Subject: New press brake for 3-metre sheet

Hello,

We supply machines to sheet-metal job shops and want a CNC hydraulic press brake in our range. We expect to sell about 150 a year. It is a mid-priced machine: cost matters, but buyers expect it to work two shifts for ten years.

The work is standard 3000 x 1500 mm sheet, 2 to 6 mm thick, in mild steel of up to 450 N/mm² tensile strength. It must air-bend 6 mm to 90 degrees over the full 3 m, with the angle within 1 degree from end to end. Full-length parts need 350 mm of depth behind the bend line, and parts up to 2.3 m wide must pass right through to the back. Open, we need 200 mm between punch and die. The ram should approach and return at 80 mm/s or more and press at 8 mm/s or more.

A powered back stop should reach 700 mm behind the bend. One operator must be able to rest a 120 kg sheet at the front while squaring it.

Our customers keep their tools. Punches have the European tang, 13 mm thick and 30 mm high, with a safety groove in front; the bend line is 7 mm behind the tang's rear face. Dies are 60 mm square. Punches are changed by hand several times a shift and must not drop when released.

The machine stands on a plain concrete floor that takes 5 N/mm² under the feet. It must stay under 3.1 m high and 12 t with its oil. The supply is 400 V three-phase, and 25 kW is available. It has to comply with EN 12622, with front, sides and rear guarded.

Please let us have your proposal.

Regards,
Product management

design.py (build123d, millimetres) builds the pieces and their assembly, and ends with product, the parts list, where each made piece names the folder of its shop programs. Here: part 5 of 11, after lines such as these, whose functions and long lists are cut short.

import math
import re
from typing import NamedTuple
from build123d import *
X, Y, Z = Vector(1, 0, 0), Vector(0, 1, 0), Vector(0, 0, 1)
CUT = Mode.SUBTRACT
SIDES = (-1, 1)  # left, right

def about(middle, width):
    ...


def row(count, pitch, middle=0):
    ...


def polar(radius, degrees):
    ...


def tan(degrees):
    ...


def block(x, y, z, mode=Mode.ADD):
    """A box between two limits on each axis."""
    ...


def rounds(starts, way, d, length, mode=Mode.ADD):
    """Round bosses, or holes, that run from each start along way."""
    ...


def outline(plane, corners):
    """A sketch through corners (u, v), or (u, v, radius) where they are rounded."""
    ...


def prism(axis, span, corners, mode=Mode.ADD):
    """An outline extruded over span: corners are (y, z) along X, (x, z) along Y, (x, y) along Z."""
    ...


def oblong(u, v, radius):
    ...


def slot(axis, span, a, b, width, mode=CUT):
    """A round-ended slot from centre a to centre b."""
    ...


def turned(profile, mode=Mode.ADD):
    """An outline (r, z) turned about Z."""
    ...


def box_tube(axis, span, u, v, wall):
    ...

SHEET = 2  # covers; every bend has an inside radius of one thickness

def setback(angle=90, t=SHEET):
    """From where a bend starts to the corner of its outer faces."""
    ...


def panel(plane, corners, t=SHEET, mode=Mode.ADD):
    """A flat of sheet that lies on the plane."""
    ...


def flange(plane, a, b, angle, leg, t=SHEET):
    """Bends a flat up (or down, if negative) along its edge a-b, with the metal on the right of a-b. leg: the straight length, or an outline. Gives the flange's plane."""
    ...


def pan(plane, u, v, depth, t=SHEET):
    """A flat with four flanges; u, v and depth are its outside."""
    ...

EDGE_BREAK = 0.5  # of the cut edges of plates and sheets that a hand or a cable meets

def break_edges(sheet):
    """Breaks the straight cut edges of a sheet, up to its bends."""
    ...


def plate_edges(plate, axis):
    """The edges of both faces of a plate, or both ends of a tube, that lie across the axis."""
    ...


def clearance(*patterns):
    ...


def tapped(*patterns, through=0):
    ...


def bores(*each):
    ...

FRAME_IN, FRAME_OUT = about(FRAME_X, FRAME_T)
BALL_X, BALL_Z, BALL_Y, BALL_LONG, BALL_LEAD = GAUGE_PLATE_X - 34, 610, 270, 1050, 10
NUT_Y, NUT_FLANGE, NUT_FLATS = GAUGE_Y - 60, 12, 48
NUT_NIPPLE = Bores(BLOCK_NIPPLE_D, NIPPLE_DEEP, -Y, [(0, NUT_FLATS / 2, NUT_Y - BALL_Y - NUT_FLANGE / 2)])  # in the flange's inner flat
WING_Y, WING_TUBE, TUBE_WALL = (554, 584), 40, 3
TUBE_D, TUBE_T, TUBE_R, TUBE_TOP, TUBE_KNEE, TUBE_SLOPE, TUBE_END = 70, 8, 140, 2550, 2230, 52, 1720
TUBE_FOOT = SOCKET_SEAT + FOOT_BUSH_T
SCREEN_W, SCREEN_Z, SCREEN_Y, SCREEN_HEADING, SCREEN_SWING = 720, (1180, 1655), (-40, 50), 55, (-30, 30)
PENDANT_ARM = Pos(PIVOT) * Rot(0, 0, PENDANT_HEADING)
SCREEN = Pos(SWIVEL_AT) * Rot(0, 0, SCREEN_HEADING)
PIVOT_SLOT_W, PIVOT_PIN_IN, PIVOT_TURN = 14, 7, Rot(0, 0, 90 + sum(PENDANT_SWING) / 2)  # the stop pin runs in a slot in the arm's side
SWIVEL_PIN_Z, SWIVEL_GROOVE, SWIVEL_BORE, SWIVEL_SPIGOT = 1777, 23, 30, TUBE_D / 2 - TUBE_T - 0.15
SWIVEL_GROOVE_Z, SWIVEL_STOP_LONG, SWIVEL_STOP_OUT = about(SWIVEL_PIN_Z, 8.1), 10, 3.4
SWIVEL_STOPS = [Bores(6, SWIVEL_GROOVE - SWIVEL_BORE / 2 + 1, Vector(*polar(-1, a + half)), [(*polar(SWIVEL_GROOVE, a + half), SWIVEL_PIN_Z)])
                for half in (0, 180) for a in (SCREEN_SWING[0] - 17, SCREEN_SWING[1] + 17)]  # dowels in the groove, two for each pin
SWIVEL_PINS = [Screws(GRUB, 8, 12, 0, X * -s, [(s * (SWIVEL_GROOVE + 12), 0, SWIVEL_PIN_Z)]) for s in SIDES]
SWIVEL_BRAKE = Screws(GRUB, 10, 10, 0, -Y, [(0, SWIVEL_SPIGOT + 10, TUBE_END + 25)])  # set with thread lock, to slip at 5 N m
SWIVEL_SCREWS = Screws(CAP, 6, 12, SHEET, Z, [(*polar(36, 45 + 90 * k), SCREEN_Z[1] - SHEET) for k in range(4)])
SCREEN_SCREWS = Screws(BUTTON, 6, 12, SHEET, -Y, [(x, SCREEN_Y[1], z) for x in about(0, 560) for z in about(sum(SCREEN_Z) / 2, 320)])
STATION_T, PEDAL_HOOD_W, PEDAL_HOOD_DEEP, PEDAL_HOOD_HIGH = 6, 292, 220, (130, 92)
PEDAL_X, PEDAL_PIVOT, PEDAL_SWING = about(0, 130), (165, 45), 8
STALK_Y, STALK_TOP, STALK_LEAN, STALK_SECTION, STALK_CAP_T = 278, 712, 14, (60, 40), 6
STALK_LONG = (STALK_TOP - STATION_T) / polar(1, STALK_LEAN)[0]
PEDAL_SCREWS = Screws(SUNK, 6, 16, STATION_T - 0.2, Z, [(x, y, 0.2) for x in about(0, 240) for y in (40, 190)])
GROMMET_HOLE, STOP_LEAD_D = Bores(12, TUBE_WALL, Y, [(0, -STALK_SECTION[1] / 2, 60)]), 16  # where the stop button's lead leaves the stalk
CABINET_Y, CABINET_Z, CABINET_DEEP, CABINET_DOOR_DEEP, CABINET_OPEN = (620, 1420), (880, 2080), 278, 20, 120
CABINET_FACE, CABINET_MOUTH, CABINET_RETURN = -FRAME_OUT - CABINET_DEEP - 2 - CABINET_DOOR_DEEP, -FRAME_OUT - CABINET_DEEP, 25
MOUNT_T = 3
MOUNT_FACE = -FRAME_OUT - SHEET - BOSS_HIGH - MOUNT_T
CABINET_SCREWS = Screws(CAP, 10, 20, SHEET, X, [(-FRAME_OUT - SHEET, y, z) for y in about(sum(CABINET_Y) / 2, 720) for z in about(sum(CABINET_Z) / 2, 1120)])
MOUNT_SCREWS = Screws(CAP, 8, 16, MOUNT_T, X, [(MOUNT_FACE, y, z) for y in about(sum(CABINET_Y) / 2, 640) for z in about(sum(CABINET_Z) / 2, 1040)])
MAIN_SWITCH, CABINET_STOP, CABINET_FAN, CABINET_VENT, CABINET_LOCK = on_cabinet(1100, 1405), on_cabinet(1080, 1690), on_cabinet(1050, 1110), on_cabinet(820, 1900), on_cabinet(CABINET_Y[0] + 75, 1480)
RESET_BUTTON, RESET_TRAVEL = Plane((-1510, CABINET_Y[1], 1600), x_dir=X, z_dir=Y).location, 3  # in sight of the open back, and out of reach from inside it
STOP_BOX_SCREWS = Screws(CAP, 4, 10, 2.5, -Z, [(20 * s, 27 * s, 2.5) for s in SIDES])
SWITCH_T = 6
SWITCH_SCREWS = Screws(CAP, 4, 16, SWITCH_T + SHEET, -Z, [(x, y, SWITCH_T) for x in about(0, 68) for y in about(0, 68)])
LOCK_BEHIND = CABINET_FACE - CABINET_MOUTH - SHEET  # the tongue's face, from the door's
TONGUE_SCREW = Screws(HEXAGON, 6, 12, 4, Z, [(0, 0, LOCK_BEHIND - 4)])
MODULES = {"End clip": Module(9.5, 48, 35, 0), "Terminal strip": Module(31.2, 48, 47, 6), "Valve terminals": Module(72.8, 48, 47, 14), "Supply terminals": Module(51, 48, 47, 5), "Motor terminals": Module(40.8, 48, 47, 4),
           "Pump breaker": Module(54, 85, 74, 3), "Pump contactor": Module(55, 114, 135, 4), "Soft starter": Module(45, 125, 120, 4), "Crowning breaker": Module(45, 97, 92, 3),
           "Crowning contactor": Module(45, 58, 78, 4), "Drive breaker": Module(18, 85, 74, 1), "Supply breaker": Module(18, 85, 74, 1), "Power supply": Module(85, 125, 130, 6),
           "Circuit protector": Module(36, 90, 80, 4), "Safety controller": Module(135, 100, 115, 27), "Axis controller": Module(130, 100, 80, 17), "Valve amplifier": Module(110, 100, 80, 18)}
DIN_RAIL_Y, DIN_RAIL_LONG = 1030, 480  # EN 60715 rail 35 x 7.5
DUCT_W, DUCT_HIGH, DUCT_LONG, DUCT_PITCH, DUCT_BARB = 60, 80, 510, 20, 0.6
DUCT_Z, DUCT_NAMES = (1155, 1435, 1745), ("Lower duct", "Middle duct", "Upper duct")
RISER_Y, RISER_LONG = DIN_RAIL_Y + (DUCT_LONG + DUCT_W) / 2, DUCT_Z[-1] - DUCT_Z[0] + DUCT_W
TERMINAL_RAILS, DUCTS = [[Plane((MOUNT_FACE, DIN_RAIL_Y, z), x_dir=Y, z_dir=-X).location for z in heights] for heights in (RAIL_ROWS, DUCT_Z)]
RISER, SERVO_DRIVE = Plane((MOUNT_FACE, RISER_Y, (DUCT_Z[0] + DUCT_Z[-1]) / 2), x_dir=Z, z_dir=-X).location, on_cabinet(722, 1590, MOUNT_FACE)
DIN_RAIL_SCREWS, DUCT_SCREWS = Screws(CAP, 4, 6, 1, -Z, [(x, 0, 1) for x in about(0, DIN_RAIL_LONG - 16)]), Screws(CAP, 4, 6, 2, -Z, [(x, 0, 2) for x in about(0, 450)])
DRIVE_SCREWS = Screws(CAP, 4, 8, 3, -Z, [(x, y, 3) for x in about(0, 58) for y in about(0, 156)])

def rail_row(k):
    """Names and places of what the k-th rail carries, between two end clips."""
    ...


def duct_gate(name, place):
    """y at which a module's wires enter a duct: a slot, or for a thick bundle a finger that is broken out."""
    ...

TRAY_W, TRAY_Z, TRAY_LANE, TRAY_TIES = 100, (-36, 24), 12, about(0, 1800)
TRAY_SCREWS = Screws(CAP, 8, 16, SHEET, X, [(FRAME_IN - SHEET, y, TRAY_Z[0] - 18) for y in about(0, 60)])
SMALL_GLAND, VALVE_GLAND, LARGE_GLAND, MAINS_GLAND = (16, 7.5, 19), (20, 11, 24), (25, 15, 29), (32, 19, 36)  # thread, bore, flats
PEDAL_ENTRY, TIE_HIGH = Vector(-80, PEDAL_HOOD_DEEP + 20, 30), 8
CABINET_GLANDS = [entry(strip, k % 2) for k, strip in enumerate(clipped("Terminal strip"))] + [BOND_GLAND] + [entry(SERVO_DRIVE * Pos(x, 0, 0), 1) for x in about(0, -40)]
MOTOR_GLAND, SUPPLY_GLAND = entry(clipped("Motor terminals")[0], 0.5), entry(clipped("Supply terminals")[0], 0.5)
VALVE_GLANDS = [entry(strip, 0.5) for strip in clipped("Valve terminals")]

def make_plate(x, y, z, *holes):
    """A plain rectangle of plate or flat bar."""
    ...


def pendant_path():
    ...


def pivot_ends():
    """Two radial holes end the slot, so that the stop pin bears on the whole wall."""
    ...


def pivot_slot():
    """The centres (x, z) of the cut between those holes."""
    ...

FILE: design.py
def swivel_threads():
    return [pin.on(PENDANT_ARM.inverse() * SCREEN) for pin in (*SWIVEL_PINS, SWIVEL_BRAKE)]


def make_pendant_arm():
    path = pendant_path()
    with BuildPart() as arm:
        with BuildSketch(Plane.XY.offset(TUBE_FOOT)):
            Circle(TUBE_D / 2)
            Circle(TUBE_D / 2 - TUBE_T, mode=CUT)
        sweep(path=path)
        slot(Y, (TUBE_D / 4, TUBE_D / 2), *pivot_slot(), PIVOT_SLOT_W)
        bores(*pivot_ends())
        tapped(*swivel_threads())
    return arm.part


def make_swivel():
    low, spigot, bore = SCREEN_Z[1], SWIVEL_SPIGOT, SWIVEL_BORE / 2
    with BuildPart() as swivel:
        turned([(bore, low), (52, low), (52, low + 14), (TUBE_D / 2, low + 14, 2), (TUBE_D / 2, TUBE_END - 3), (spigot, TUBE_END - 3), (spigot, TUBE_END + 78), (spigot - 2, TUBE_END + 80), (bore, TUBE_END + 80)])
        chamfer(swivel.edges().filter_by(GeomType.CIRCLE).group_by(SortBy.RADIUS)[-1], EDGE_BREAK)
        turned([(SWIVEL_GROOVE, SWIVEL_GROOVE_Z[0]), (spigot, SWIVEL_GROOVE_Z[0]), (spigot, SWIVEL_GROOVE_Z[1]), (SWIVEL_GROOVE, SWIVEL_GROOVE_Z[1])], CUT)
        bores(*SWIVEL_STOPS)
        tapped(SWIVEL_SCREWS)
    return swivel.part


def make_screen_housing():
    with BuildPart() as housing:
        pan(Plane((0, SCREEN_Y[1], 0), x_dir=X, z_dir=-Y), about(0, SCREEN_W), SCREEN_Z, SCREEN_Y[1] - SCREEN_Y[0])
        break_edges(housing)
        rounds([(0, 0, SCREEN_Z[1])], -Z, SWIVEL_BORE, SHEET, CUT)
        clearance(SWIVEL_SCREWS, SCREEN_SCREWS)
    return housing.part


GLASS_X, GLASS_Z = about(0, SCREEN_W - 70), about(sum(SCREEN_Z) / 2, SCREEN_Z[1] - SCREEN_Z[0] - 80)


def make_screen():
    front = SCREEN_Y[0] - 10
    with BuildPart() as screen:
        prism(Y, (front, SCREEN_Y[0]), oblong(about(0, SCREEN_W), SCREEN_Z, 5))
        block(about(0, 600), (SCREEN_Y[0], SCREEN_Y[1] - SHEET), about(sum(SCREEN_Z) / 2, 360))
        block(GLASS_X, (front, front + 4), GLASS_Z, CUT)
        tapped(SCREEN_SCREWS)
    return screen.part


def make_screen_glass():
    return make_plate(GLASS_X, (SCREEN_Y[0] - 9, SCREEN_Y[0] - 6), GLASS_Z)


# ---------------------------------------------------------------- foot station

def make_station_plate():
    half = [(130, -70), (165, -10), (165, 230), (70, 340)]
    with BuildPart() as plate:
        prism(Z, (0, STATION_T), [(x, y, 15) for x, y in half + [(-x, y) for x, y in reversed(half)]])
        chamfer(plate_edges(plate, Axis.Z), EDGE_BREAK)
        clearance(PEDAL_SCREWS)
    return plate.part


def make_pedal_hood():
    with BuildPart() as hood:
        for wall, mode in ((0, Mode.ADD), (4, CUT)):
            half = PEDAL_HOOD_W / 2 - wall
            ends = [(0, PEDAL_HOOD_HIGH[0]), (PEDAL_HOOD_DEEP - wall, PEDAL_HOOD_HIGH[1])]
            loft([outline(Plane.XZ.offset(-y), [(-half, STATION_T), (half, STATION_T), (half - 10, STATION_T + high - wall, 18 - wall), (10 - half, STATION_T + high - wall, 18 - wall)]) for y, high in ends], mode=mode)
        rounds([PEDAL_ENTRY], -Y, 24, PEDAL_ENTRY.Y - PEDAL_HOOD_DEEP)  # conduit entry
    return hood.part


def make_pedal_base():
    (y, z), half, top = PEDAL_PIVOT, PEDAL_HOOD_W / 2 - 6.5, STATION_T + 14
    toe = Vector(0, 20 - y, -6).rotate(Axis.X, PEDAL_SWING)
    with BuildPart() as base:
        block((-half, half), (2, PEDAL_HOOD_DEEP - 4), (STATION_T, top))
        block((-half + 8, half - 8), (y + 20, PEDAL_HOOD_DEEP - 4), (top, z - 6))  # the heels' stop
        block((-half + 8, half - 8), (y + 38, PEDAL_HOOD_DEEP - 4), (top, z + 35))  # contacts
        for x in (-half + 14, 0, half - 14):
            block(about(x, 10), about(y, 24), (top, z + 10))
        rounds([(-half + 14, y, z)], X, 6, 2 * half - 28)
        block((-half + 8, half - 8), (12, 35), (top - 2, z + toe.Z))  # the toes' stop
        tapped(PEDAL_SCREWS)
    return base.part


def make_pedal():
    y, z = PEDAL_PIVOT
    with BuildPart() as pedal:
        block(about(0, 104), (20, y + 34), (z - 6, z + 8))
        with Locations(*[(0, at, z + 8) for at in row(6, 18, 75)]):  # tread
            Box(104, 6, 4, mode=CUT)
        rounds([(-52, y, z)], X, 6.1, 104, CUT)
    return pedal.part


def make_stalk():
    wide, deep = STALK_SECTION
    with BuildPart() as stalk:
        box_tube(Z, (-deep, STALK_LONG + deep), about(0, wide), about(0, deep), TUBE_WALL)
        prism(X, about(0, wide), [(y, z - y * tan(STALK_LEAN)) for y, z in ((-deep, 0), (deep, 0), (deep, STALK_LONG), (-deep, STALK_LONG))], Mode.INTERSECT)
        bores(GROMMET_HOLE)
    return stalk.part


def make_stalk_cap():
    with BuildPart() as cap:
        prism(Z, (0, STALK_CAP_T), oblong(about(0, 70), about(0, 70), 6))
        rounds([(0, 0, 0)], Z, STOP_LEAD_D, STALK_CAP_T, CUT)
        tapped(STOP_BOX_SCREWS.on(Pos(0, 0, STALK_CAP_T)))
    return cap.part


def make_grommet():
    r, t = GROMMET_HOLE.d / 2, GROMMET_HOLE.depth
    with BuildPart() as grommet:
        turned([(4, -t - 2.5), (r - 0.5, -t - 2.5), (r + 0.6, -t), (r, -t), (r, 0), (r + 2, 0), (r + 2, 1.5), (4, 1.5)])
    return grommet.part


def make_stalk_handle():
    with BuildPart() as handle:
        turned([(0, -10), (4, -10), (4, 0), (17, 0), (17, 6), (13, 10), (14, 110, 5), (0, 110)])
    return handle.part


# ---------------------------------------------------------------- cabinet

def make_cabinet():
    """Back and sides, which turn in at the mouth; the lock's tongue catches behind a tab."""
    plane, back, high = Plane((-FRAME_OUT, 0, 0), x_dir=Z, z_dir=-X), setback(), CABINET_Z[1] - CABINET_Z[0]
    corners, leg = [(CABINET_Z[k], CABINET_Y[n] + back * (1 - 2 * n)) for k, n in ((0, 0), (0, 1), (1, 1), (1, 0))], CABINET_DEEP - 2 * back
    lip, (low, top) = CABINET_RETURN - back, about(high / 2, 50)
    tab = [(0, 0), (0, lip), (low, lip, 2), (low, lip + 25, 5), (top, lip + 25, 5), (top, lip, 2), (high, lip), (high, 0)]
    with BuildPart() as cabinet:
        panel(plane, corners)
        for a, b, edge in ((corners[1], corners[2], lip), (corners[3], corners[0], tab)):
            flange(flange(plane, a, b, 90, leg), (0, leg), (high, leg), 90, edge)
        break_edges(cabinet)
        clearance(CABINET_SCREWS)
        rounds([RESET_BUTTON.position], -Y, 22.3, SHEET, CUT)
    return cabinet.part


def make_reset_switch():
    with BuildPart() as switch:
        turned([(0, -45), (10, -45), (10, -14), (11, -14), (11, 0), (14.5, 0), (14.5, 10, 1), (11.1, 10), (11.1, 2), (0, 2)])
    return switch.part


def make_reset_button():
    with BuildPart() as button:
        turned([(0, 2 + RESET_TRAVEL), (11.05, 2 + RESET_TRAVEL), (11.05, 11, 1), (0, 11)])
    return button.part


def make_cabinet_end(upper):
    """Floor or roof, welded in between the sides."""
    plane, (near, far) = Plane.XY.offset(CABINET_Z[upper] - SHEET * upper), (CABINET_Y[0] + SHEET, CABINET_Y[1] - SHEET)
    front, rear = CABINET_MOUTH + setback(), -FRAME_OUT - SHEET
    entries = [(SMALL_GLAND, CABINET_GLANDS), (VALVE_GLAND, VALVE_GLANDS), (LARGE_GLAND, [MOTOR_GLAND]), (MAINS_GLAND, [SUPPLY_GLAND])]
    with BuildPart() as end:
        panel(plane, [(front, near), (front, far), (rear, far, SHEET), (rear, near, SHEET)])
        flange(plane, (front, CABINET_Y[0] + CABINET_RETURN), (front, CABINET_Y[1] - CABINET_RETURN), -90 if upper else 90, CABINET_RETURN - setback())
        for (thread, _, _), glands in entries:
            for gland in glands:
                rounds([gland.position], -Plane(gland).z_dir, thread + 0.2, SHEET, CUT)
    return end.part


def make_door_seal():
    """A bulb profile in the door, drawn before the cabinet's mouth squeezes it by 15 %."""
    inner = CABINET_FACE + SHEET
    span, ring = (inner, inner + (CABINET_MOUTH - inner) / 0.85), lambda off: oblong((CABINET_Y[0] + off, CABINET_Y[1] - off), (CABINET_Z[0] + off, CABINET_Z[1] - off), 30 - off)
    with BuildPart() as seal:
        prism(X, span, ring(8))
        prism(X, span, ring(22), CUT)
    return seal.part


def make_cabinet_door():
    with BuildPart() as door:
        pan(Plane((CABINET_FACE, 0, 0), x_dir=Y, z_dir=X), CABINET_Y, CABINET_Z, CABINET_DOOR_DEEP)
        break_edges(door)
        rounds([MAIN_SWITCH.position, CABINET_LOCK.position], X, 22.3, SHEET, CUT)
        rounds([CABINET_STOP.position], X, STOP_LEAD_D, SHEET, CUT)
        for place in (CABINET_FAN, CABINET_VENT):
            block((CABINET_FACE, CABINET_FACE + SHEET), about(place.position.Y, CABINET_FAN_FILTER_CUT), about(place.position.Z, CABINET_FAN_FILTER_CUT), CUT)
        clearance(STOP_BOX_SCREWS._replace(grip=STOP_BOX_SCREWS.grip + SHEET).on(CABINET_STOP), SWITCH_SCREWS.on(MAIN_SWITCH))
    return door.part


def mounting_threads():
    return [*[DIN_RAIL_SCREWS.on(rail) for rail in TERMINAL_RAILS], *[DUCT_SCREWS.on(duct) for duct in (*DUCTS, RISER)], DRIVE_SCREWS.on(SERVO_DRIVE)]


def make_mounting_plate():
    with BuildPart() as plate:
        prism(X, (MOUNT_FACE, MOUNT_FACE + MOUNT_T), oblong(about(sum(CABINET_Y) / 2, 690), about(sum(CABINET_Z) / 2, 1090), 5))
        clearance(MOUNT_SCREWS)
        tapped(*mounting_threads())
    return plate.part


def make_earth_stud():
    with BuildPart() as stud:
        turned([(0, 0), (12, 0), (12, 1), (3, 1), (3, 16), (0, 16)])
    return stud.part


def make_lock():
    """A quarter-turn lock, M22 x 1.5, through the door, whose face is z = 0."""
    with BuildPart() as lock:
        turned([(6.05, 5), (12, 5), (14, 3), (14, 0), (11, 0), (11, LOCK_BEHIND + 0.2), (6.05, LOCK_BEHIND + 0.2)])
    return lock.part


def make_lock_spindle():
    with BuildPart() as spindle:
        turned([(0, LOCK_BEHIND), (6, LOCK_BEHIND), (6, 5.1), (9, 5.1), (9, 6.5), (0, 6.5)])
        block(about(0, 7), about(0, 7), (6.5, 12))
        block(about(0, 8), about(0, 8), (LOCK_BEHIND - 3.5, LOCK_BEHIND))
        rounds([(0, 0, LOCK_BEHIND - 3.5)], Z, 6, 14, CUT)
    return spindle.part


def make_lock_tongue():
    """Ramps round its blade draw the door onto its seal."""
    back, reach, half, seat = LOCK_BEHIND - 7, 32, 14, TONGUE_SCREW.at[0]
    flank = [(half, back), (half, back + 1), (2, LOCK_BEHIND)]
    with BuildPart() as tongue:
        with Locations((reach, 0, 0)):
            add(revolve(outline(Plane.XZ, [(0, back), *flank, (0, LOCK_BEHIND)]), Axis.Z, mode=Mode.PRIVATE))
        prism(X, (0, reach), flank + [(-y, z) for y, z in reversed(flank)])
        rounds([(0, 0, back)], Z, 2 * half, LOCK_BEHIND - back)
        rounds([seat], -Z, 16, seat[2] - back, CUT)
        block(about(0, 8.05), about(0, 8.05), (back, LOCK_BEHIND), CUT)
    return tongue.part


def make_main_switch():
    with BuildPart() as switch:
        block(about(0, 80), about(0, 80), (-75, -SHEET))
        rounds([(0, 0, -SHEET)], -Z, 8.1, 30, CUT)
        tapped(SWITCH_SCREWS)
    return switch.part


def make_switch_plate():
    with BuildPart() as plate:
        prism(Z, (0, SWITCH_T), oblong(about(0, 88), about(0, 88), 6))
        rounds([(0, 0, 0)], Z, 8.1, SWITCH_T, CUT)
        clearance(SWITCH_SCREWS)
    return plate.part


def make_switch_knob():
    with BuildPart() as knob:
        turned([(0, -30), (4, -30), (4, SWITCH_T + 0.1), (33, SWITCH_T + 0.1), (33, 18), (0, 18)])
        prism(Z, (18, 40), oblong(about(0, 16), about(0, 64), 5))
    return knob.part


# ---------------------------------------------------------------- cable ways

def make_cable_tray():
    floor, span, y = Plane.XY.offset(TRAY_Z[0]), about(0, 2 * (FRAME_IN - setback())), about(0, TRAY_W - 2 * setback())
    corners = [(span[0], y[0]), (span[0], y[1]), (span[1], y[1]), (span[1], y[0])]
    with BuildPart() as tray:
        panel(floor, corners)
        for k, (a, b) in enumerate(zip(corners, corners[1:] + corners[:1])):  # an end tab down, a wall up
            flange(floor, a, b, *((90, TRAY_Z[1] - TRAY_Z[0] - setback()) if k % 2 else (-90, 30)))
        with Locations(*[(x, y, TRAY_Z[0]) for x in TRAY_TIES for y in row(6, TRAY_LANE)]):  # slots for cable ties
            Box(20, 4, 3 * SHEET, mode=CUT)
        with Locations(*[(x, y, TRAY_Z[0]) for x in row(3, 650) for y in about(0, TRAY_W)]):  # drains
            Box(10, 20, 20, mode=CUT)
        break_edges(tray)
        clearance(*[TRAY_SCREWS.side(s) for s in SIDES])
    return tray.part


def make_cable_gland(thread, bore, flats):
    with BuildPart() as gland:
        turned([(0, -8), (thread / 2, -8), (thread / 2, 5.5), (flats / 2 + 1, 5.5), (flats / 2 + 1, 25, 4), (0, 25)])
        prism(Z, (0, 3.5), [polar(flats / math.sqrt(3), 60 * k) for k in range(6)])
        rounds([(0, 0, -8)], Z, bore, 33, CUT)
    return gland.part


def make_blind_plug():
    with BuildPart() as plug:
        turned([(0, -8), (SMALL_GLAND[0] / 2, -8), (SMALL_GLAND[0] / 2, 0), (10, 0), (10, 3, 1), (0, 3)])
        block(about(0, 12), about(0, 1.6), (1.5, 3), CUT)
    return plug.part


def make_tie_mount():
    """The cable runs along x, over the bridge."""
    with BuildPart() as mount:
        prism(Z, (0, 2), oblong(about(0, 38), about(0, 38), 3))
        block(about(0, 16), about(0, 12), (2, TIE_HIGH))
        block(about(0, 9), about(0, 12), (2, TIE_HIGH - 2.5), CUT)
    return mount.part


def make_din_rail():
    half = [(13.5, 0), (13.5, 6.5), (17.5, 6.5), (17.5, 7.5), (12.5, 7.5), (12.5, 1)]
    with BuildPart() as rail:
        prism(X, about(0, DIN_RAIL_LONG), half + [(-y, z) for y, z in reversed(half)])
        clearance(DIN_RAIL_SCREWS)
    return rail.part


def make_rail_module(name):
    """The rail's face lies at z = 5.5."""
    wide, high, deep, ways = MODULES[name]
    span = about(0, wide)
    with BuildPart() as module:
        block(span, about(0, high), (0, 0.75 * deep))
        block(span, about(0, 0.6 * high), (0, deep))
        block(span, about(0, 32), (0, 5.5), CUT)
        block(span, about(0, 35.2), (4.3, 5.5), CUT)
        for s in SIDES if ways else ():
            bore = min(0.65 * wide / ways, 8)
            rounds([(x, s * high / 2, deep / 2) for x in row(ways, wide / ways)], Y * -s, bore, 8, CUT)
            rounds([(x, s * (high / 2 - 5), 0.75 * deep) for x in row(ways, wide / ways)], -Z, 0.8 * bore, 4, CUT)  # terminal screws
    return module.part


def make_duct(long, openings):
    """Slotted wiring duct; openings: middle, width and side of each gap that is broken out of its walls."""
    with BuildPart() as duct:
        block(about(0, long), about(0, DUCT_W), (0, DUCT_HIGH - 2))
        block(about(0, long), about(0, DUCT_W - 4), (2, DUCT_HIGH - 4), CUT)
        block(about(0, long), about(0, DUCT_W - 4 - 2 * DUCT_BARB), (2, DUCT_HIGH), CUT)
        with Locations(*[(x, 0, DUCT_HIGH / 2 + 6) for x in row(int(long // DUCT_PITCH), DUCT_PITCH)]):
            Box(DUCT_PITCH / 2, DUCT_W, DUCT_HIGH - 12, mode=CUT)
        for x, wide, side in openings:
            block(about(x, wide), (0, side * DUCT_W / 2), (12, DUCT_HIGH), CUT)
        clearance(DUCT_SCREWS)
    return duct.part


def make_row_duct(k):
    """The duct between the k-th rail and the next."""
    wired = [(name, place, side) for rail, side in ((k, 1), (k + 1, -1)) for name, place in rail_row(rail) if MODULES[name].ways and name != "Terminal strip"]
    return make_duct(DUCT_LONG, [(duct_gate(name, place) - DIN_RAIL_Y, DUCT_PITCH, side) for name, place, side in wired])


def make_riser_duct():
    return make_duct(RISER_LONG, [(z - RISER.position.Z, DUCT_W - 4, -1) for z in DUCT_Z])


def make_duct_lid(long):
    """Its barbs snap under the beads of the duct's fingers."""
    barb, leg = DUCT_W / 2 - 2, DUCT_W / 2 - 2 - DUCT_BARB
    half = [(DUCT_W / 2, 0), (DUCT_W / 2, -2), (leg, -2), (leg, -4), (barb, -4), (leg - 0.5, -8), (leg - 1.5, -8), (leg - 1.5, -2)]
    with BuildPart() as lid:
        prism(X, about(0, long), [(y, DUCT_HIGH + z) for y, z in half + [(-y, z) for y, z in reversed(half)]])
    return lid.part


# ---------------------------------------------------------------- catalogue units

GREASE_NIPPLE_D = 10  # thread, major diameter
GREASE_NIPPLE_DEEP = 5.5  # length of the thread
GREASE_NIPPLE_AF = 11  # hexagon, across flats
GREASE_NIPPLE_BODY = 3  # height of the hexagon
GREASE_NIPPLE_ANGLE = 0  # the head's lean from the thread's axis
GREASE_NIPPLE_Z = 3  # height at which the head's axis leaves the thread's
GREASE_NIPPLE_OUT = 0  # along the head's axis to its foot
GREASE_NIPPLE_HEAD = 6.5  # diameter of the head's bead, which the coupler grips


def make_grease_nipple_nipple():
    lean = math.radians(GREASE_NIPPLE_ANGLE)
    along = (math.sin(lean), 0, math.cos(lean))
    with BuildPart() as nipple:
        Cylinder(GREASE_NIPPLE_D / 2, GREASE_NIPPLE_DEEP, align=(Align.CENTER, Align.CENTER, Align.MAX))
        chamfer(nipple.edges().group_by(Axis.Z)[0], 0.6)
        with BuildSketch():
            RegularPolygon(GREASE_NIPPLE_AF / 2, 6, major_radius=False, rotation=30)  # a flat faces +x
        extrude(amount=GREASE_NIPPLE_BODY)
        with BuildSketch(Plane(origin=(0, 0, GREASE_NIPPLE_Z), x_dir=(along[2], 0, -along[0]), z_dir=(0, -1, 0))):  # half the head
            f = GREASE_NIPPLE_OUT
            Polygon((0, 0), (3, 0), (3, f), (2.45, f + 1.4), (2.45, f + 2.8), (GREASE_NIPPLE_HEAD / 2, f + 3.8), (GREASE_NIPPLE_HEAD / 2, f + 4.9), (1.6, f + 7.5), (0, f + 7.5), align=None)
        revolve(axis=Axis((0, 0, GREASE_NIPPLE_Z), along))
        with Locations(Plane(origin=(0, 0, GREASE_NIPPLE_Z), x_dir=(along[2], 0, -along[0]), z_dir=along).offset(GREASE_NIPPLE_OUT + 7.5)):
            Cylinder(1, 1, mode=Mode.SUBTRACT)
            with Locations((0, 0, -0.9)):
                Sphere(0.9)  # the ball that closes it
        with Locations((0, 0, -GREASE_NIPPLE_DEEP)):
            Cylinder(1.25, GREASE_NIPPLE_DEEP + GREASE_NIPPLE_Z, align=(Align.CENTER, Align.CENTER, Align.MIN), mode=Mode.SUBTRACT)
    return nipple.part


SMALL_NIPPLE_D = 6  # thread, major diameter
SMALL_NIPPLE_DEEP = 5.5  # length of the thread
SMALL_NIPPLE_AF = 7  # hexagon, across flats
SMALL_NIPPLE_BODY = 3  # height of the hexagon
SMALL_NIPPLE_ANGLE = 0  # the head's lean from the thread's axis
SMALL_NIPPLE_Z = 3  # height at which the head's axis leaves the thread's
SMALL_NIPPLE_OUT = 0  # along the head's axis to its foot
SMALL_NIPPLE_HEAD = 6.5  # diameter of the head's bead, which the coupler grips


def make_small_nipple_nipple():
    lean = math.radians(SMALL_NIPPLE_ANGLE)
    along = (math.sin(lean), 0, math.cos(lean))
    with BuildPart() as nipple:
        Cylinder(SMALL_NIPPLE_D / 2, SMALL_NIPPLE_DEEP, align=(Align.CENTER, Align.CENTER, Align.MAX))
        chamfer(nipple.edges().group_by(Axis.Z)[0], 0.6)
        with BuildSketch():
            RegularPolygon(SMALL_NIPPLE_AF / 2, 6, major_radius=False, rotation=30)  # a flat faces +x
        extrude(amount=SMALL_NIPPLE_BODY)
        with BuildSketch(Plane(origin=(0, 0, SMALL_NIPPLE_Z), x_dir=(along[2], 0, -along[0]), z_dir=(0, -1, 0))):  # half the head
            f = SMALL_NIPPLE_OUT
            Polygon((0, 0), (3, 0), (3, f), (2.45, f + 1.4), (2.45, f + 2.8), (SMALL_NIPPLE_HEAD / 2, f + 3.8), (SMALL_NIPPLE_HEAD / 2, f + 4.9), (1.6, f + 7.5), (0, f + 7.5), align=None)
        revolve(axis=Axis((0, 0, SMALL_NIPPLE_Z), along))
        with Locations(Plane(origin=(0, 0, SMALL_NIPPLE_Z), x_dir=(along[2], 0, -along[0]), z_dir=along).offset(SMALL_NIPPLE_OUT + 7.5)):
            Cylinder(1, 1, mode=Mode.SUBTRACT)
            with Locations((0, 0, -0.9)):
                Sphere(0.9)  # the ball that closes it
        with Locations((0, 0, -SMALL_NIPPLE_DEEP)):
            Cylinder(1.25, SMALL_NIPPLE_DEEP + SMALL_NIPPLE_Z, align=(Align.CENTER, Align.CENTER, Align.MIN), mode=Mode.SUBTRACT)
    return nipple.part


BALL_SCREW_D0 = 25  # screw diameter
BALL_SCREW_LT = BALL_LONG  # threaded length; cut to order, up to about 60 x D0
BALL_SCREW_ND = 40  # nut body diameter, g6
BALL_SCREW_NL = 85  # nut length
BALL_SCREW_FD = 62  # flange diameter
BALL_SCREW_PCD = 51  # bolt circle
BALL_SCREW_HOLE = 6.6  # screw hole
BALL_SCREW_ANGLES = [0, 45, 135, 180, 225, 315]  # where the screw holes lie; the flats face along y
BALL_SCREW_NUTZ = NUT_Y - BALL_Y  # where the nut is drawn
BALL_SCREW_J = 20  # journal for the fixed bearing, h6; its end is threaded for the lock nut
BALL_SCREW_JL = 62  # length of that journal and its thread
BALL_SCREW_JT = 15  # length of the thread
BALL_SCREW_JP = 1  # pitch of the thread
BALL_SCREW_B = 17  # drive end, h7, for a coupling or pulley
BALL_SCREW_BL = 60  # drive end length
BALL_SCREW_K = 20  # journal for the floating bearing, h6
BALL_SCREW_KL = 16  # its length
BALL_SCREW_KB = 12  # width of the floating bearing, from the shoulder to the circlip groove: 606, 608, 6000, 6002, 6004, 6205 or 6206 for K
BALL_SCREW_GD = 19  # circlip groove diameter
BALL_SCREW_GW = 1.3  # circlip groove width


def make_ball_screw_screw():
    low = (Align.CENTER, Align.CENTER, Align.MIN)
    with BuildPart() as screw:
        Cylinder(BALL_SCREW_D0 / 2, BALL_SCREW_LT, align=low)  # the ball thread, at its major diameter
        chamfer(screw.edges().filter_by(GeomType.CIRCLE), 0.05 * BALL_SCREW_D0)
        with Locations((0, 0, -BALL_SCREW_JL)):
            Cylinder(BALL_SCREW_J / 2, BALL_SCREW_JL, align=low)
        with Locations((0, 0, -BALL_SCREW_JL - BALL_SCREW_BL)):
            Cylinder(BALL_SCREW_B / 2, BALL_SCREW_BL, align=low)
        with Locations((0, 0, BALL_SCREW_LT)):
            Cylinder(BALL_SCREW_K / 2, BALL_SCREW_KL, align=low)
        ends = screw.edges().filter_by(GeomType.CIRCLE).sort_by(Axis.Z)
        chamfer([ends[0], ends[-1]], 0.5)
        with BuildSketch(Plane.XY.offset(BALL_SCREW_LT + BALL_SCREW_KB)):  # circlip groove
            Circle(BALL_SCREW_K / 2 + 1)
            Circle(BALL_SCREW_GD / 2, mode=Mode.SUBTRACT)
        extrude(amount=BALL_SCREW_GW, mode=Mode.SUBTRACT)
        with BuildSketch(Plane.XY.offset(BALL_SCREW_JT - BALL_SCREW_JL)):  # run-out of the lock nut's thread
            Circle(BALL_SCREW_J / 2 + 1)
            Circle(BALL_SCREW_J / 2 - 0.7 * BALL_SCREW_JP, mode=Mode.SUBTRACT)
        extrude(amount=1.5 * BALL_SCREW_JP, mode=Mode.SUBTRACT)
    return screw.part


def make_ball_screw_nut():
    low = (Align.CENTER, Align.CENTER, Align.MIN)
    with BuildPart() as nut:
        with Locations((0, 0, BALL_SCREW_NUTZ - NUT_FLANGE)):
            Cylinder(BALL_SCREW_FD / 2, NUT_FLANGE, align=low)
            Box(BALL_SCREW_FD, NUT_FLATS, NUT_FLANGE, align=low, mode=Mode.INTERSECT)
        with Locations(*[(BALL_SCREW_PCD / 2 * math.cos(math.radians(a)), BALL_SCREW_PCD / 2 * math.sin(math.radians(a)), BALL_SCREW_NUTZ) for a in BALL_SCREW_ANGLES]):
            Hole(BALL_SCREW_HOLE / 2)
        with Locations((0, 0, BALL_SCREW_NUTZ)):
            Cylinder(BALL_SCREW_ND / 2, BALL_SCREW_NL - NUT_FLANGE, align=low)
        chamfer(nut.edges().filter_by(GeomType.CIRCLE).sort_by(Axis.Z)[-1], 0.8)
        with Locations((0, 0, BALL_SCREW_NUTZ)):
            Hole(BALL_SCREW_D0 / 2 + 0.2)
        with Locations((0, 0, BALL_SCREW_NUTZ - NUT_FLANGE), (0, 0, BALL_SCREW_NUTZ + BALL_SCREW_NL - NUT_FLANGE)):  # seats of the wipers
            Cylinder(BALL_SCREW_D0 / 2 + 0.25 * (BALL_SCREW_ND - BALL_SCREW_D0), 2, mode=Mode.SUBTRACT)
        bores(NUT_NIPPLE, NUT_NIPPLE._replace(d=3, depth=NUT_FLATS / 2))
    return nut.part


SCREW_SUPPORT_FIXED_BORE = 20  # journal
SCREW_SUPPORT_FIXED_W = 88  # width of the block, or of the flange's square
SCREW_SUPPORT_FIXED_H = 60  # height of the block, or the flange's diameter
SCREW_SUPPORT_FIXED_AXIS = 34  # foot to axis; 0 on a flange
SCREW_SUPPORT_FIXED_L = 35  # housing length
SCREW_SUPPORT_FIXED_COVER = 8  # cover thickness
SCREW_SUPPORT_FIXED_PX = 70  # foot holes across, or bolt circle
SCREW_SUPPORT_FIXED_PZ = 19  # foot holes along the axis
SCREW_SUPPORT_FIXED_HOLE = 9  # screw hole
SCREW_SUPPORT_FIXED_PILOT = 42  # body diameter g6 of a flange; bearings' outside on a block
SCREW_SUPPORT_FIXED_SEAT = 0  # length of the pilot before the flange
SCREW_SUPPORT_FIXED_FT = 50  # flange thickness, or height of the block's ears
SCREW_SUPPORT_FIXED_TOP = 52  # width of the block above its ears
SCREW_SUPPORT_FIXED_INNER = 47  # length of inner rings and collars


def make_screw_support_fixed_housing():
    top = (Align.CENTER, Align.CENTER, Align.MAX)
    with BuildPart() as housing:
        if SCREW_SUPPORT_FIXED_AXIS:
            with Locations((0, -SCREW_SUPPORT_FIXED_AXIS, -2)):
                Box(SCREW_SUPPORT_FIXED_W, SCREW_SUPPORT_FIXED_FT, SCREW_SUPPORT_FIXED_L, align=(Align.CENTER, Align.MIN, Align.MAX))
                Box(SCREW_SUPPORT_FIXED_TOP, SCREW_SUPPORT_FIXED_H, SCREW_SUPPORT_FIXED_L, align=(Align.CENTER, Align.MIN, Align.MAX))
            with Locations((0, 0, -2 - SCREW_SUPPORT_FIXED_L)):
                Box(SCREW_SUPPORT_FIXED_TOP - 2, min(SCREW_SUPPORT_FIXED_TOP - 2, 2 * (SCREW_SUPPORT_FIXED_H - SCREW_SUPPORT_FIXED_AXIS) - 2), SCREW_SUPPORT_FIXED_COVER, align=top)
            with Locations(*[Location((x * SCREW_SUPPORT_FIXED_PX / 2, 0, -2 - SCREW_SUPPORT_FIXED_L / 2 + z * SCREW_SUPPORT_FIXED_PZ / 2), (90, 0, 0)) for x in (-1, 1) for z in (-1, 1)]):
                Cylinder(SCREW_SUPPORT_FIXED_HOLE / 2, 3 * SCREW_SUPPORT_FIXED_H, mode=Mode.SUBTRACT)
        else:
            with Locations((0, 0, -2 - SCREW_SUPPORT_FIXED_SEAT)):
                Cylinder(SCREW_SUPPORT_FIXED_H / 2, SCREW_SUPPORT_FIXED_FT, align=top)
                Box(SCREW_SUPPORT_FIXED_W, SCREW_SUPPORT_FIXED_W, SCREW_SUPPORT_FIXED_FT, align=top, mode=Mode.INTERSECT)
                with PolarLocations(SCREW_SUPPORT_FIXED_PX / 2, 4, 45):
                    Cylinder(SCREW_SUPPORT_FIXED_HOLE / 2, 3 * SCREW_SUPPORT_FIXED_FT, mode=Mode.SUBTRACT)
            with Locations((0, 0, -2)):
                Cylinder(SCREW_SUPPORT_FIXED_PILOT / 2, SCREW_SUPPORT_FIXED_SEAT, align=top)
        Cylinder(0.7 * SCREW_SUPPORT_FIXED_BORE + 1.55, 4 * SCREW_SUPPORT_FIXED_L, mode=Mode.SUBTRACT)
    return housing.part


def make_screw_support_fixed_inner():
    with BuildPart() as inner:
        Cylinder(0.7 * SCREW_SUPPORT_FIXED_BORE + 1.5, SCREW_SUPPORT_FIXED_INNER, align=(Align.CENTER, Align.CENTER, Align.MAX))  # collars and inner rings
        Cylinder(SCREW_SUPPORT_FIXED_BORE / 2, 3 * SCREW_SUPPORT_FIXED_INNER, mode=Mode.SUBTRACT)
    return inner.part


SCREW_SUPPORT_FREE_BORE = 20  # journal
SCREW_SUPPORT_FREE_W = 88  # width of the block, or of the flange's square
SCREW_SUPPORT_FREE_H = 60  # height of the block, or the flange's diameter
SCREW_SUPPORT_FREE_AXIS = 34  # foot to axis; 0 on a flange
SCREW_SUPPORT_FREE_L = 26  # housing length
SCREW_SUPPORT_FREE_PX = 70  # foot holes across, or bolt circle
SCREW_SUPPORT_FREE_HOLE = 9  # screw hole
SCREW_SUPPORT_FREE_PILOT = 0  # body diameter g6 of a flange
SCREW_SUPPORT_FREE_SEAT = 0  # length of the pilot
SCREW_SUPPORT_FREE_FT = 50  # height of the block's ears
SCREW_SUPPORT_FREE_TOP = 52  # width of the block above its ears
SCREW_SUPPORT_FREE_OD = 42  # bearing's outside diameter
SCREW_SUPPORT_FREE_B = 12  # bearing's width


def make_screw_support_free_housing():
    low = (Align.CENTER, Align.CENTER, Align.MIN)
    with BuildPart() as housing:
        if SCREW_SUPPORT_FREE_AXIS:
            with Locations((0, -SCREW_SUPPORT_FREE_AXIS, 0)):
                Box(SCREW_SUPPORT_FREE_W, SCREW_SUPPORT_FREE_FT, SCREW_SUPPORT_FREE_L, align=(Align.CENTER, Align.MIN, Align.CENTER))
                Box(SCREW_SUPPORT_FREE_TOP, SCREW_SUPPORT_FREE_H, SCREW_SUPPORT_FREE_L, align=(Align.CENTER, Align.MIN, Align.CENTER))
            with Locations(*[Location((x * SCREW_SUPPORT_FREE_PX / 2, 0, 0), (90, 0, 0)) for x in (-1, 1)]):
                Cylinder(SCREW_SUPPORT_FREE_HOLE / 2, 3 * SCREW_SUPPORT_FREE_H, mode=Mode.SUBTRACT)
        else:
            with Locations((0, 0, SCREW_SUPPORT_FREE_SEAT - SCREW_SUPPORT_FREE_L / 2)):
                Cylinder(SCREW_SUPPORT_FREE_H / 2, SCREW_SUPPORT_FREE_L - SCREW_SUPPORT_FREE_SEAT, align=low)
                Box(SCREW_SUPPORT_FREE_W, SCREW_SUPPORT_FREE_W, SCREW_SUPPORT_FREE_L, align=low, mode=Mode.INTERSECT)
            with PolarLocations(SCREW_SUPPORT_FREE_PX / 2, 4, 45):
                Cylinder(SCREW_SUPPORT_FREE_HOLE / 2, 3 * SCREW_SUPPORT_FREE_L, mode=Mode.SUBTRACT)
            with Locations((0, 0, -SCREW_SUPPORT_FREE_L / 2)):
                Cylinder(SCREW_SUPPORT_FREE_PILOT / 2, SCREW_SUPPORT_FREE_SEAT, align=low)
        Cylinder(SCREW_SUPPORT_FREE_OD / 2 + 0.03, 3 * SCREW_SUPPORT_FREE_L, mode=Mode.SUBTRACT)
    return housing.part


def make_screw_support_free_bearing():
    with BuildPart() as bearing:
        Cylinder(SCREW_SUPPORT_FREE_OD / 2, SCREW_SUPPORT_FREE_B)
        chamfer(bearing.edges(), 0.4)
        with Locations((0, 0, SCREW_SUPPORT_FREE_B / 2), (0, 0, -SCREW_SUPPORT_FREE_B / 2)):  # the shields
            Torus((SCREW_SUPPORT_FREE_OD + SCREW_SUPPORT_FREE_BORE) / 4, 0.08 * (SCREW_SUPPORT_FREE_OD - SCREW_SUPPORT_FREE_BORE), mode=Mode.SUBTRACT)
        Cylinder(SCREW_SUPPORT_FREE_BORE / 2, 2 * SCREW_SUPPORT_FREE_B, mode=Mode.SUBTRACT)
    return bearing.part


SERVO_MOTOR_SQ = 80  # flange square
SERVO_MOTOR_BOLTS = 90  # bolt circle, four holes at 45 degrees
SERVO_MOTOR_HOLE = 6.6  # clear hole
SERVO_MOTOR_N = 70  # spigot diameter h7
SERVO_MOTOR_T = 3  # spigot height
SERVO_MOTOR_LA = 8  # flange thickness
SERVO_MOTOR_D = 19  # shaft diameter h6
SERVO_MOTOR_E = 35  # shaft length from the flange's face
SERVO_MOTOR_F = 6  # key width
SERVO_MOTOR_TAP = 6  # centre thread
SERVO_MOTOR_LB = 112  # length behind the flange's face
SERVO_MOTOR_ENC = 76  # encoder cover, width

def make_servo_motor_housing():
    top = (Align.CENTER, Align.CENTER, Align.MAX)
    with BuildPart() as housing:
        Box(SERVO_MOTOR_SQ, SERVO_MOTOR_SQ, SERVO_MOTOR_LB - 0.3 * SERVO_MOTOR_ENC, align=top)
        chamfer(housing.edges().filter_by(Axis.Z), 0.06 * SERVO_MOTOR_SQ)
        with Locations((0, 0, 0.3 * SERVO_MOTOR_ENC - SERVO_MOTOR_LB)):
            Box(SERVO_MOTOR_ENC, SERVO_MOTOR_ENC, 0.3 * SERVO_MOTOR_ENC, align=top)  # encoder cover
        with Locations((0, 0, -SERVO_MOTOR_LA)):
            with PolarLocations(SERVO_MOTOR_BOLTS / 2, 4, 45):
                Cylinder(SERVO_MOTOR_HOLE, SERVO_MOTOR_LB, align=top, mode=Mode.SUBTRACT)  # room for the screws
        with Locations((0, 0, SERVO_MOTOR_T / 2)):
            Cylinder(SERVO_MOTOR_N / 2, SERVO_MOTOR_T)
        with PolarLocations(SERVO_MOTOR_BOLTS / 2, 4, 45):
            Cylinder(SERVO_MOTOR_HOLE / 2, 3 * SERVO_MOTOR_LA, mode=Mode.SUBTRACT)
        with Locations((0, SERVO_MOTOR_SQ / 2, -0.55 * SERVO_MOTOR_LB), (0, SERVO_MOTOR_SQ / 2, 0.45 * SERVO_MOTOR_ENC - SERVO_MOTOR_LB)):
            Box(0.3 * SERVO_MOTOR_SQ, 0.3 * SERVO_MOTOR_SQ, 0.2 * SERVO_MOTOR_ENC)  # plug bases
        with Locations((0, 0, SERVO_MOTOR_T)):
            Cylinder(SERVO_MOTOR_D / 2 + 0.1, SERVO_MOTOR_T + 0.8 * SERVO_MOTOR_LB, align=top, mode=Mode.SUBTRACT)
    return housing.part


def make_servo_motor_shaft():
    with BuildPart() as shaft:
        with Locations((0, 0, SERVO_MOTOR_E)):
            Cylinder(SERVO_MOTOR_D / 2, SERVO_MOTOR_E + 0.75 * SERVO_MOTOR_LB, align=(Align.CENTER, Align.CENTER, Align.MAX))
        chamfer(shaft.edges().group_by(Axis.Z)[-1], SERVO_MOTOR_D * 0.04)
        with Locations((0, SERVO_MOTOR_D / 2 + 0.4 * SERVO_MOTOR_F, 0.58 * SERVO_MOTOR_E)):
            Box(SERVO_MOTOR_F, SERVO_MOTOR_D / 2, 0.6 * SERVO_MOTOR_E, align=(Align.CENTER, Align.MAX, Align.CENTER))  # key
        with Locations((0, 0, SERVO_MOTOR_E)):
            Cylinder(SERVO_MOTOR_TAP / 2, 4 * SERVO_MOTOR_TAP, mode=Mode.SUBTRACT)
    return shaft.part


IEC_MOTOR_LARGE_FLANGE_P = 350  # flange diameter
IEC_MOTOR_LARGE_FLANGE_LA = 15  # flange thickness
IEC_MOTOR_LARGE_FLANGE_BOLTS = 300  # bolt circle M
IEC_MOTOR_LARGE_FLANGE_HOLES = 4  # holes, the first at 180 / HOLES degrees
IEC_MOTOR_LARGE_FLANGE_HOLE = 18.5  # clear hole
IEC_MOTOR_LARGE_FLANGE_N = 250  # spigot diameter j6
IEC_MOTOR_LARGE_FLANGE_T = 5  # spigot height
IEC_MOTOR_LARGE_FLANGE_NECK = 252  # diameter behind the flange
IEC_MOTOR_LARGE_FLANGE_D = 42  # shaft diameter
IEC_MOTOR_LARGE_FLANGE_E = 110  # shaft length from the flange's face
IEC_MOTOR_LARGE_FLANGE_F = 12  # key width
IEC_MOTOR_LARGE_FLANGE_GA = 45  # shaft's underside to the key's top
IEC_MOTOR_LARGE_FLANGE_KEY = 100  # key length
IEC_MOTOR_LARGE_FLANGE_TAP = 16  # centre thread in the shaft's end
IEC_MOTOR_LARGE_FLANGE_AC = 314  # housing diameter over the fins
IEC_MOTOR_LARGE_FLANGE_LB = 560  # length behind the flange's face
IEC_MOTOR_LARGE_FLANGE_AD = 255  # axis to the top of the terminal box
IEC_MOTOR_LARGE_FLANGE_BOX = 165  # terminal box width and length


def make_iec_motor_large_flange_housing():
    front, back = -0.19 * IEC_MOTOR_LARGE_FLANGE_AC - IEC_MOTOR_LARGE_FLANGE_LA, -IEC_MOTOR_LARGE_FLANGE_LB + 0.4 * IEC_MOTOR_LARGE_FLANGE_AC  # the finned part
    with BuildPart() as housing:
        with BuildSketch(Plane.XY.offset(front)):
            Circle(IEC_MOTOR_LARGE_FLANGE_AC * 0.44)
            with PolarLocations(IEC_MOTOR_LARGE_FLANGE_AC * 0.45, 36):
                Rectangle(IEC_MOTOR_LARGE_FLANGE_AC * 0.1, IEC_MOTOR_LARGE_FLANGE_AC * 0.018)
            Circle(IEC_MOTOR_LARGE_FLANGE_AC / 2, mode=Mode.INTERSECT)
        extrude(amount=back - front)
        with Locations((0, 0, front)):
            Cylinder(IEC_MOTOR_LARGE_FLANGE_AC * 0.48, IEC_MOTOR_LARGE_FLANGE_AC * 0.12, align=(Align.CENTER, Align.CENTER, Align.MAX))  # front shield
            Cylinder(IEC_MOTOR_LARGE_FLANGE_NECK / 2, -front, align=(Align.CENTER, Align.CENTER, Align.MIN))
        with Locations((0, 0, -IEC_MOTOR_LARGE_FLANGE_LA / 2)):
            Cylinder(IEC_MOTOR_LARGE_FLANGE_P / 2, IEC_MOTOR_LARGE_FLANGE_LA)
        with Locations((0, 0, IEC_MOTOR_LARGE_FLANGE_T / 2)):
            Cylinder(IEC_MOTOR_LARGE_FLANGE_N / 2, IEC_MOTOR_LARGE_FLANGE_T)
        with PolarLocations(IEC_MOTOR_LARGE_FLANGE_BOLTS / 2, IEC_MOTOR_LARGE_FLANGE_HOLES, 180 / IEC_MOTOR_LARGE_FLANGE_HOLES):
            Cylinder(IEC_MOTOR_LARGE_FLANGE_HOLE / 2, 2 * IEC_MOTOR_LARGE_FLANGE_LA, mode=Mode.SUBTRACT)
        with Locations((0, IEC_MOTOR_LARGE_FLANGE_AD - 1, front - IEC_MOTOR_LARGE_FLANGE_BOX * 0.62)):
            Box(IEC_MOTOR_LARGE_FLANGE_BOX, IEC_MOTOR_LARGE_FLANGE_AD - IEC_MOTOR_LARGE_FLANGE_AC * 0.4, IEC_MOTOR_LARGE_FLANGE_BOX, align=(Align.CENTER, Align.MAX, Align.CENTER))  # terminal box
        with Locations((0, IEC_MOTOR_LARGE_FLANGE_AD - 4, front - IEC_MOTOR_LARGE_FLANGE_BOX * 0.62)):
            Box(IEC_MOTOR_LARGE_FLANGE_BOX + 4, 8, IEC_MOTOR_LARGE_FLANGE_BOX + 4)  # its lid
            with GridLocations(IEC_MOTOR_LARGE_FLANGE_BOX - 10, 0.1, 2, 1):
                with Locations((0, 4, IEC_MOTOR_LARGE_FLANGE_BOX / 2 - 5), (0, 4, 5 - IEC_MOTOR_LARGE_FLANGE_BOX / 2)):
                    Box(6, 2, 6, mode=Mode.SUBTRACT)  # screws, sunk
        with Locations(Location((IEC_MOTOR_LARGE_FLANGE_BOX / 2, (IEC_MOTOR_LARGE_FLANGE_AD + IEC_MOTOR_LARGE_FLANGE_AC / 2) / 2 - 4, front - IEC_MOTOR_LARGE_FLANGE_BOX * 0.62), (0, 90, 0))):
            Cylinder(IEC_MOTOR_LARGE_FLANGE_AD * 0.08, 6)  # cable entry, plugged
        Cylinder(IEC_MOTOR_LARGE_FLANGE_D / 2 + 0.1, 3 * IEC_MOTOR_LARGE_FLANGE_LB, mode=Mode.SUBTRACT)
    return housing.part


def make_iec_motor_large_flange_cowl():
    with BuildPart() as cowl:
        with Locations((0, 0, -IEC_MOTOR_LARGE_FLANGE_LB)):
            Cylinder(IEC_MOTOR_LARGE_FLANGE_AC / 2, IEC_MOTOR_LARGE_FLANGE_AC * 0.4, align=(Align.CENTER, Align.CENTER, Align.MIN))
        fillet(cowl.edges().group_by(Axis.Z)[0], IEC_MOTOR_LARGE_FLANGE_AC * 0.05)
        with Locations((0, 0, 3 - IEC_MOTOR_LARGE_FLANGE_LB)):
            Cylinder(IEC_MOTOR_LARGE_FLANGE_AC * 0.47, IEC_MOTOR_LARGE_FLANGE_AC, align=(Align.CENTER, Align.CENTER, Align.MIN), mode=Mode.SUBTRACT)
        with BuildSketch(Plane.XY.offset(-IEC_MOTOR_LARGE_FLANGE_LB)):
            for k in (0.36, 0.3, 0.24, 0.18, 0.12):
                Circle(IEC_MOTOR_LARGE_FLANGE_AC * (k + 0.018))
                Circle(IEC_MOTOR_LARGE_FLANGE_AC * (k - 0.018), mode=Mode.SUBTRACT)
            with PolarLocations(0, 3):
                Rectangle(IEC_MOTOR_LARGE_FLANGE_AC, IEC_MOTOR_LARGE_FLANGE_AC * 0.04, mode=Mode.SUBTRACT)  # spokes
        extrude(amount=4, mode=Mode.SUBTRACT)  # air grille
    return cowl.part


def make_iec_motor_large_flange_shaft():
    with BuildPart() as shaft:
        with Locations((0, 0, IEC_MOTOR_LARGE_FLANGE_E)):
            Cylinder(IEC_MOTOR_LARGE_FLANGE_D / 2, IEC_MOTOR_LARGE_FLANGE_E + IEC_MOTOR_LARGE_FLANGE_LB - 0.1 * IEC_MOTOR_LARGE_FLANGE_AC, align=(Align.CENTER, Align.CENTER, Align.MAX))
        chamfer(shaft.edges().group_by(Axis.Z)[-1], IEC_MOTOR_LARGE_FLANGE_D * 0.05)
        with Locations((0, IEC_MOTOR_LARGE_FLANGE_GA - IEC_MOTOR_LARGE_FLANGE_D / 2, IEC_MOTOR_LARGE_FLANGE_E / 2)):
            Box(IEC_MOTOR_LARGE_FLANGE_F, IEC_MOTOR_LARGE_FLANGE_D / 2, IEC_MOTOR_LARGE_FLANGE_KEY, align=(Align.CENTER, Align.MAX, Align.CENTER))  # key
        with Locations((0, 0, IEC_MOTOR_LARGE_FLANGE_E)):
            Cylinder(IEC_MOTOR_LARGE_FLANGE_TAP / 2, 4 * IEC_MOTOR_LARGE_FLANGE_TAP, mode=Mode.SUBTRACT)
        with Locations((0, 0, -IEC_MOTOR_LARGE_FLANGE_LB + 0.2 * IEC_MOTOR_LARGE_FLANGE_AC)):
            Cylinder(IEC_MOTOR_LARGE_FLANGE_AC * 0.1, IEC_MOTOR_LARGE_FLANGE_AC * 0.16)  # fan
            with PolarLocations(IEC_MOTOR_LARGE_FLANGE_AC * 0.22, 7):
                Box(IEC_MOTOR_LARGE_FLANGE_AC * 0.28, 3, IEC_MOTOR_LARGE_FLANGE_AC * 0.16)
    return shaft.part


WORM_GEARBOX_A = 40  # centre distance
WORM_GEARBOX_H = 50  # output axis above the feet
WORM_GEARBOX_TOP = 121.5  # height of the case
WORM_GEARBOX_E = 100  # case length along x
WORM_GEARBOX_C = 70  # foot holes apart along x
WORM_GEARBOX_C1 = 60  # foot holes apart along y
WORM_GEARBOX_K = 6.5  # foot holes
WORM_GEARBOX_FOOT = 6.5  # foot thickness
WORM_GEARBOX_W = 71  # case width along y at the feet
WORM_GEARBOX_HUB = 78  # length of the hollow shaft
WORM_GEARBOX_D = 18  # hollow shaft's bore H7
WORM_GEARBOX_F = 6  # its keyway's width
WORM_GEARBOX_T = 20.8  # bore's far side to the keyway's floor
WORM_GEARBOX_N = 60  # side spigot h8
WORM_GEARBOX_PCD = 75  # side holes' circle, four at 45 degrees
WORM_GEARBOX_ST = 6  # side holes' thread
WORM_GEARBOX_G = 70  # output axis to the motor flange's face
WORM_GEARBOX_MP = 105  # motor flange diameter
WORM_GEARBOX_MB = 85  # motor's bolt circle
WORM_GEARBOX_MH = 6.6  # holes for the motor's screws
WORM_GEARBOX_MN = 70  # recess for the motor's spigot
WORM_GEARBOX_MD = 14  # bore for the motor's shaft
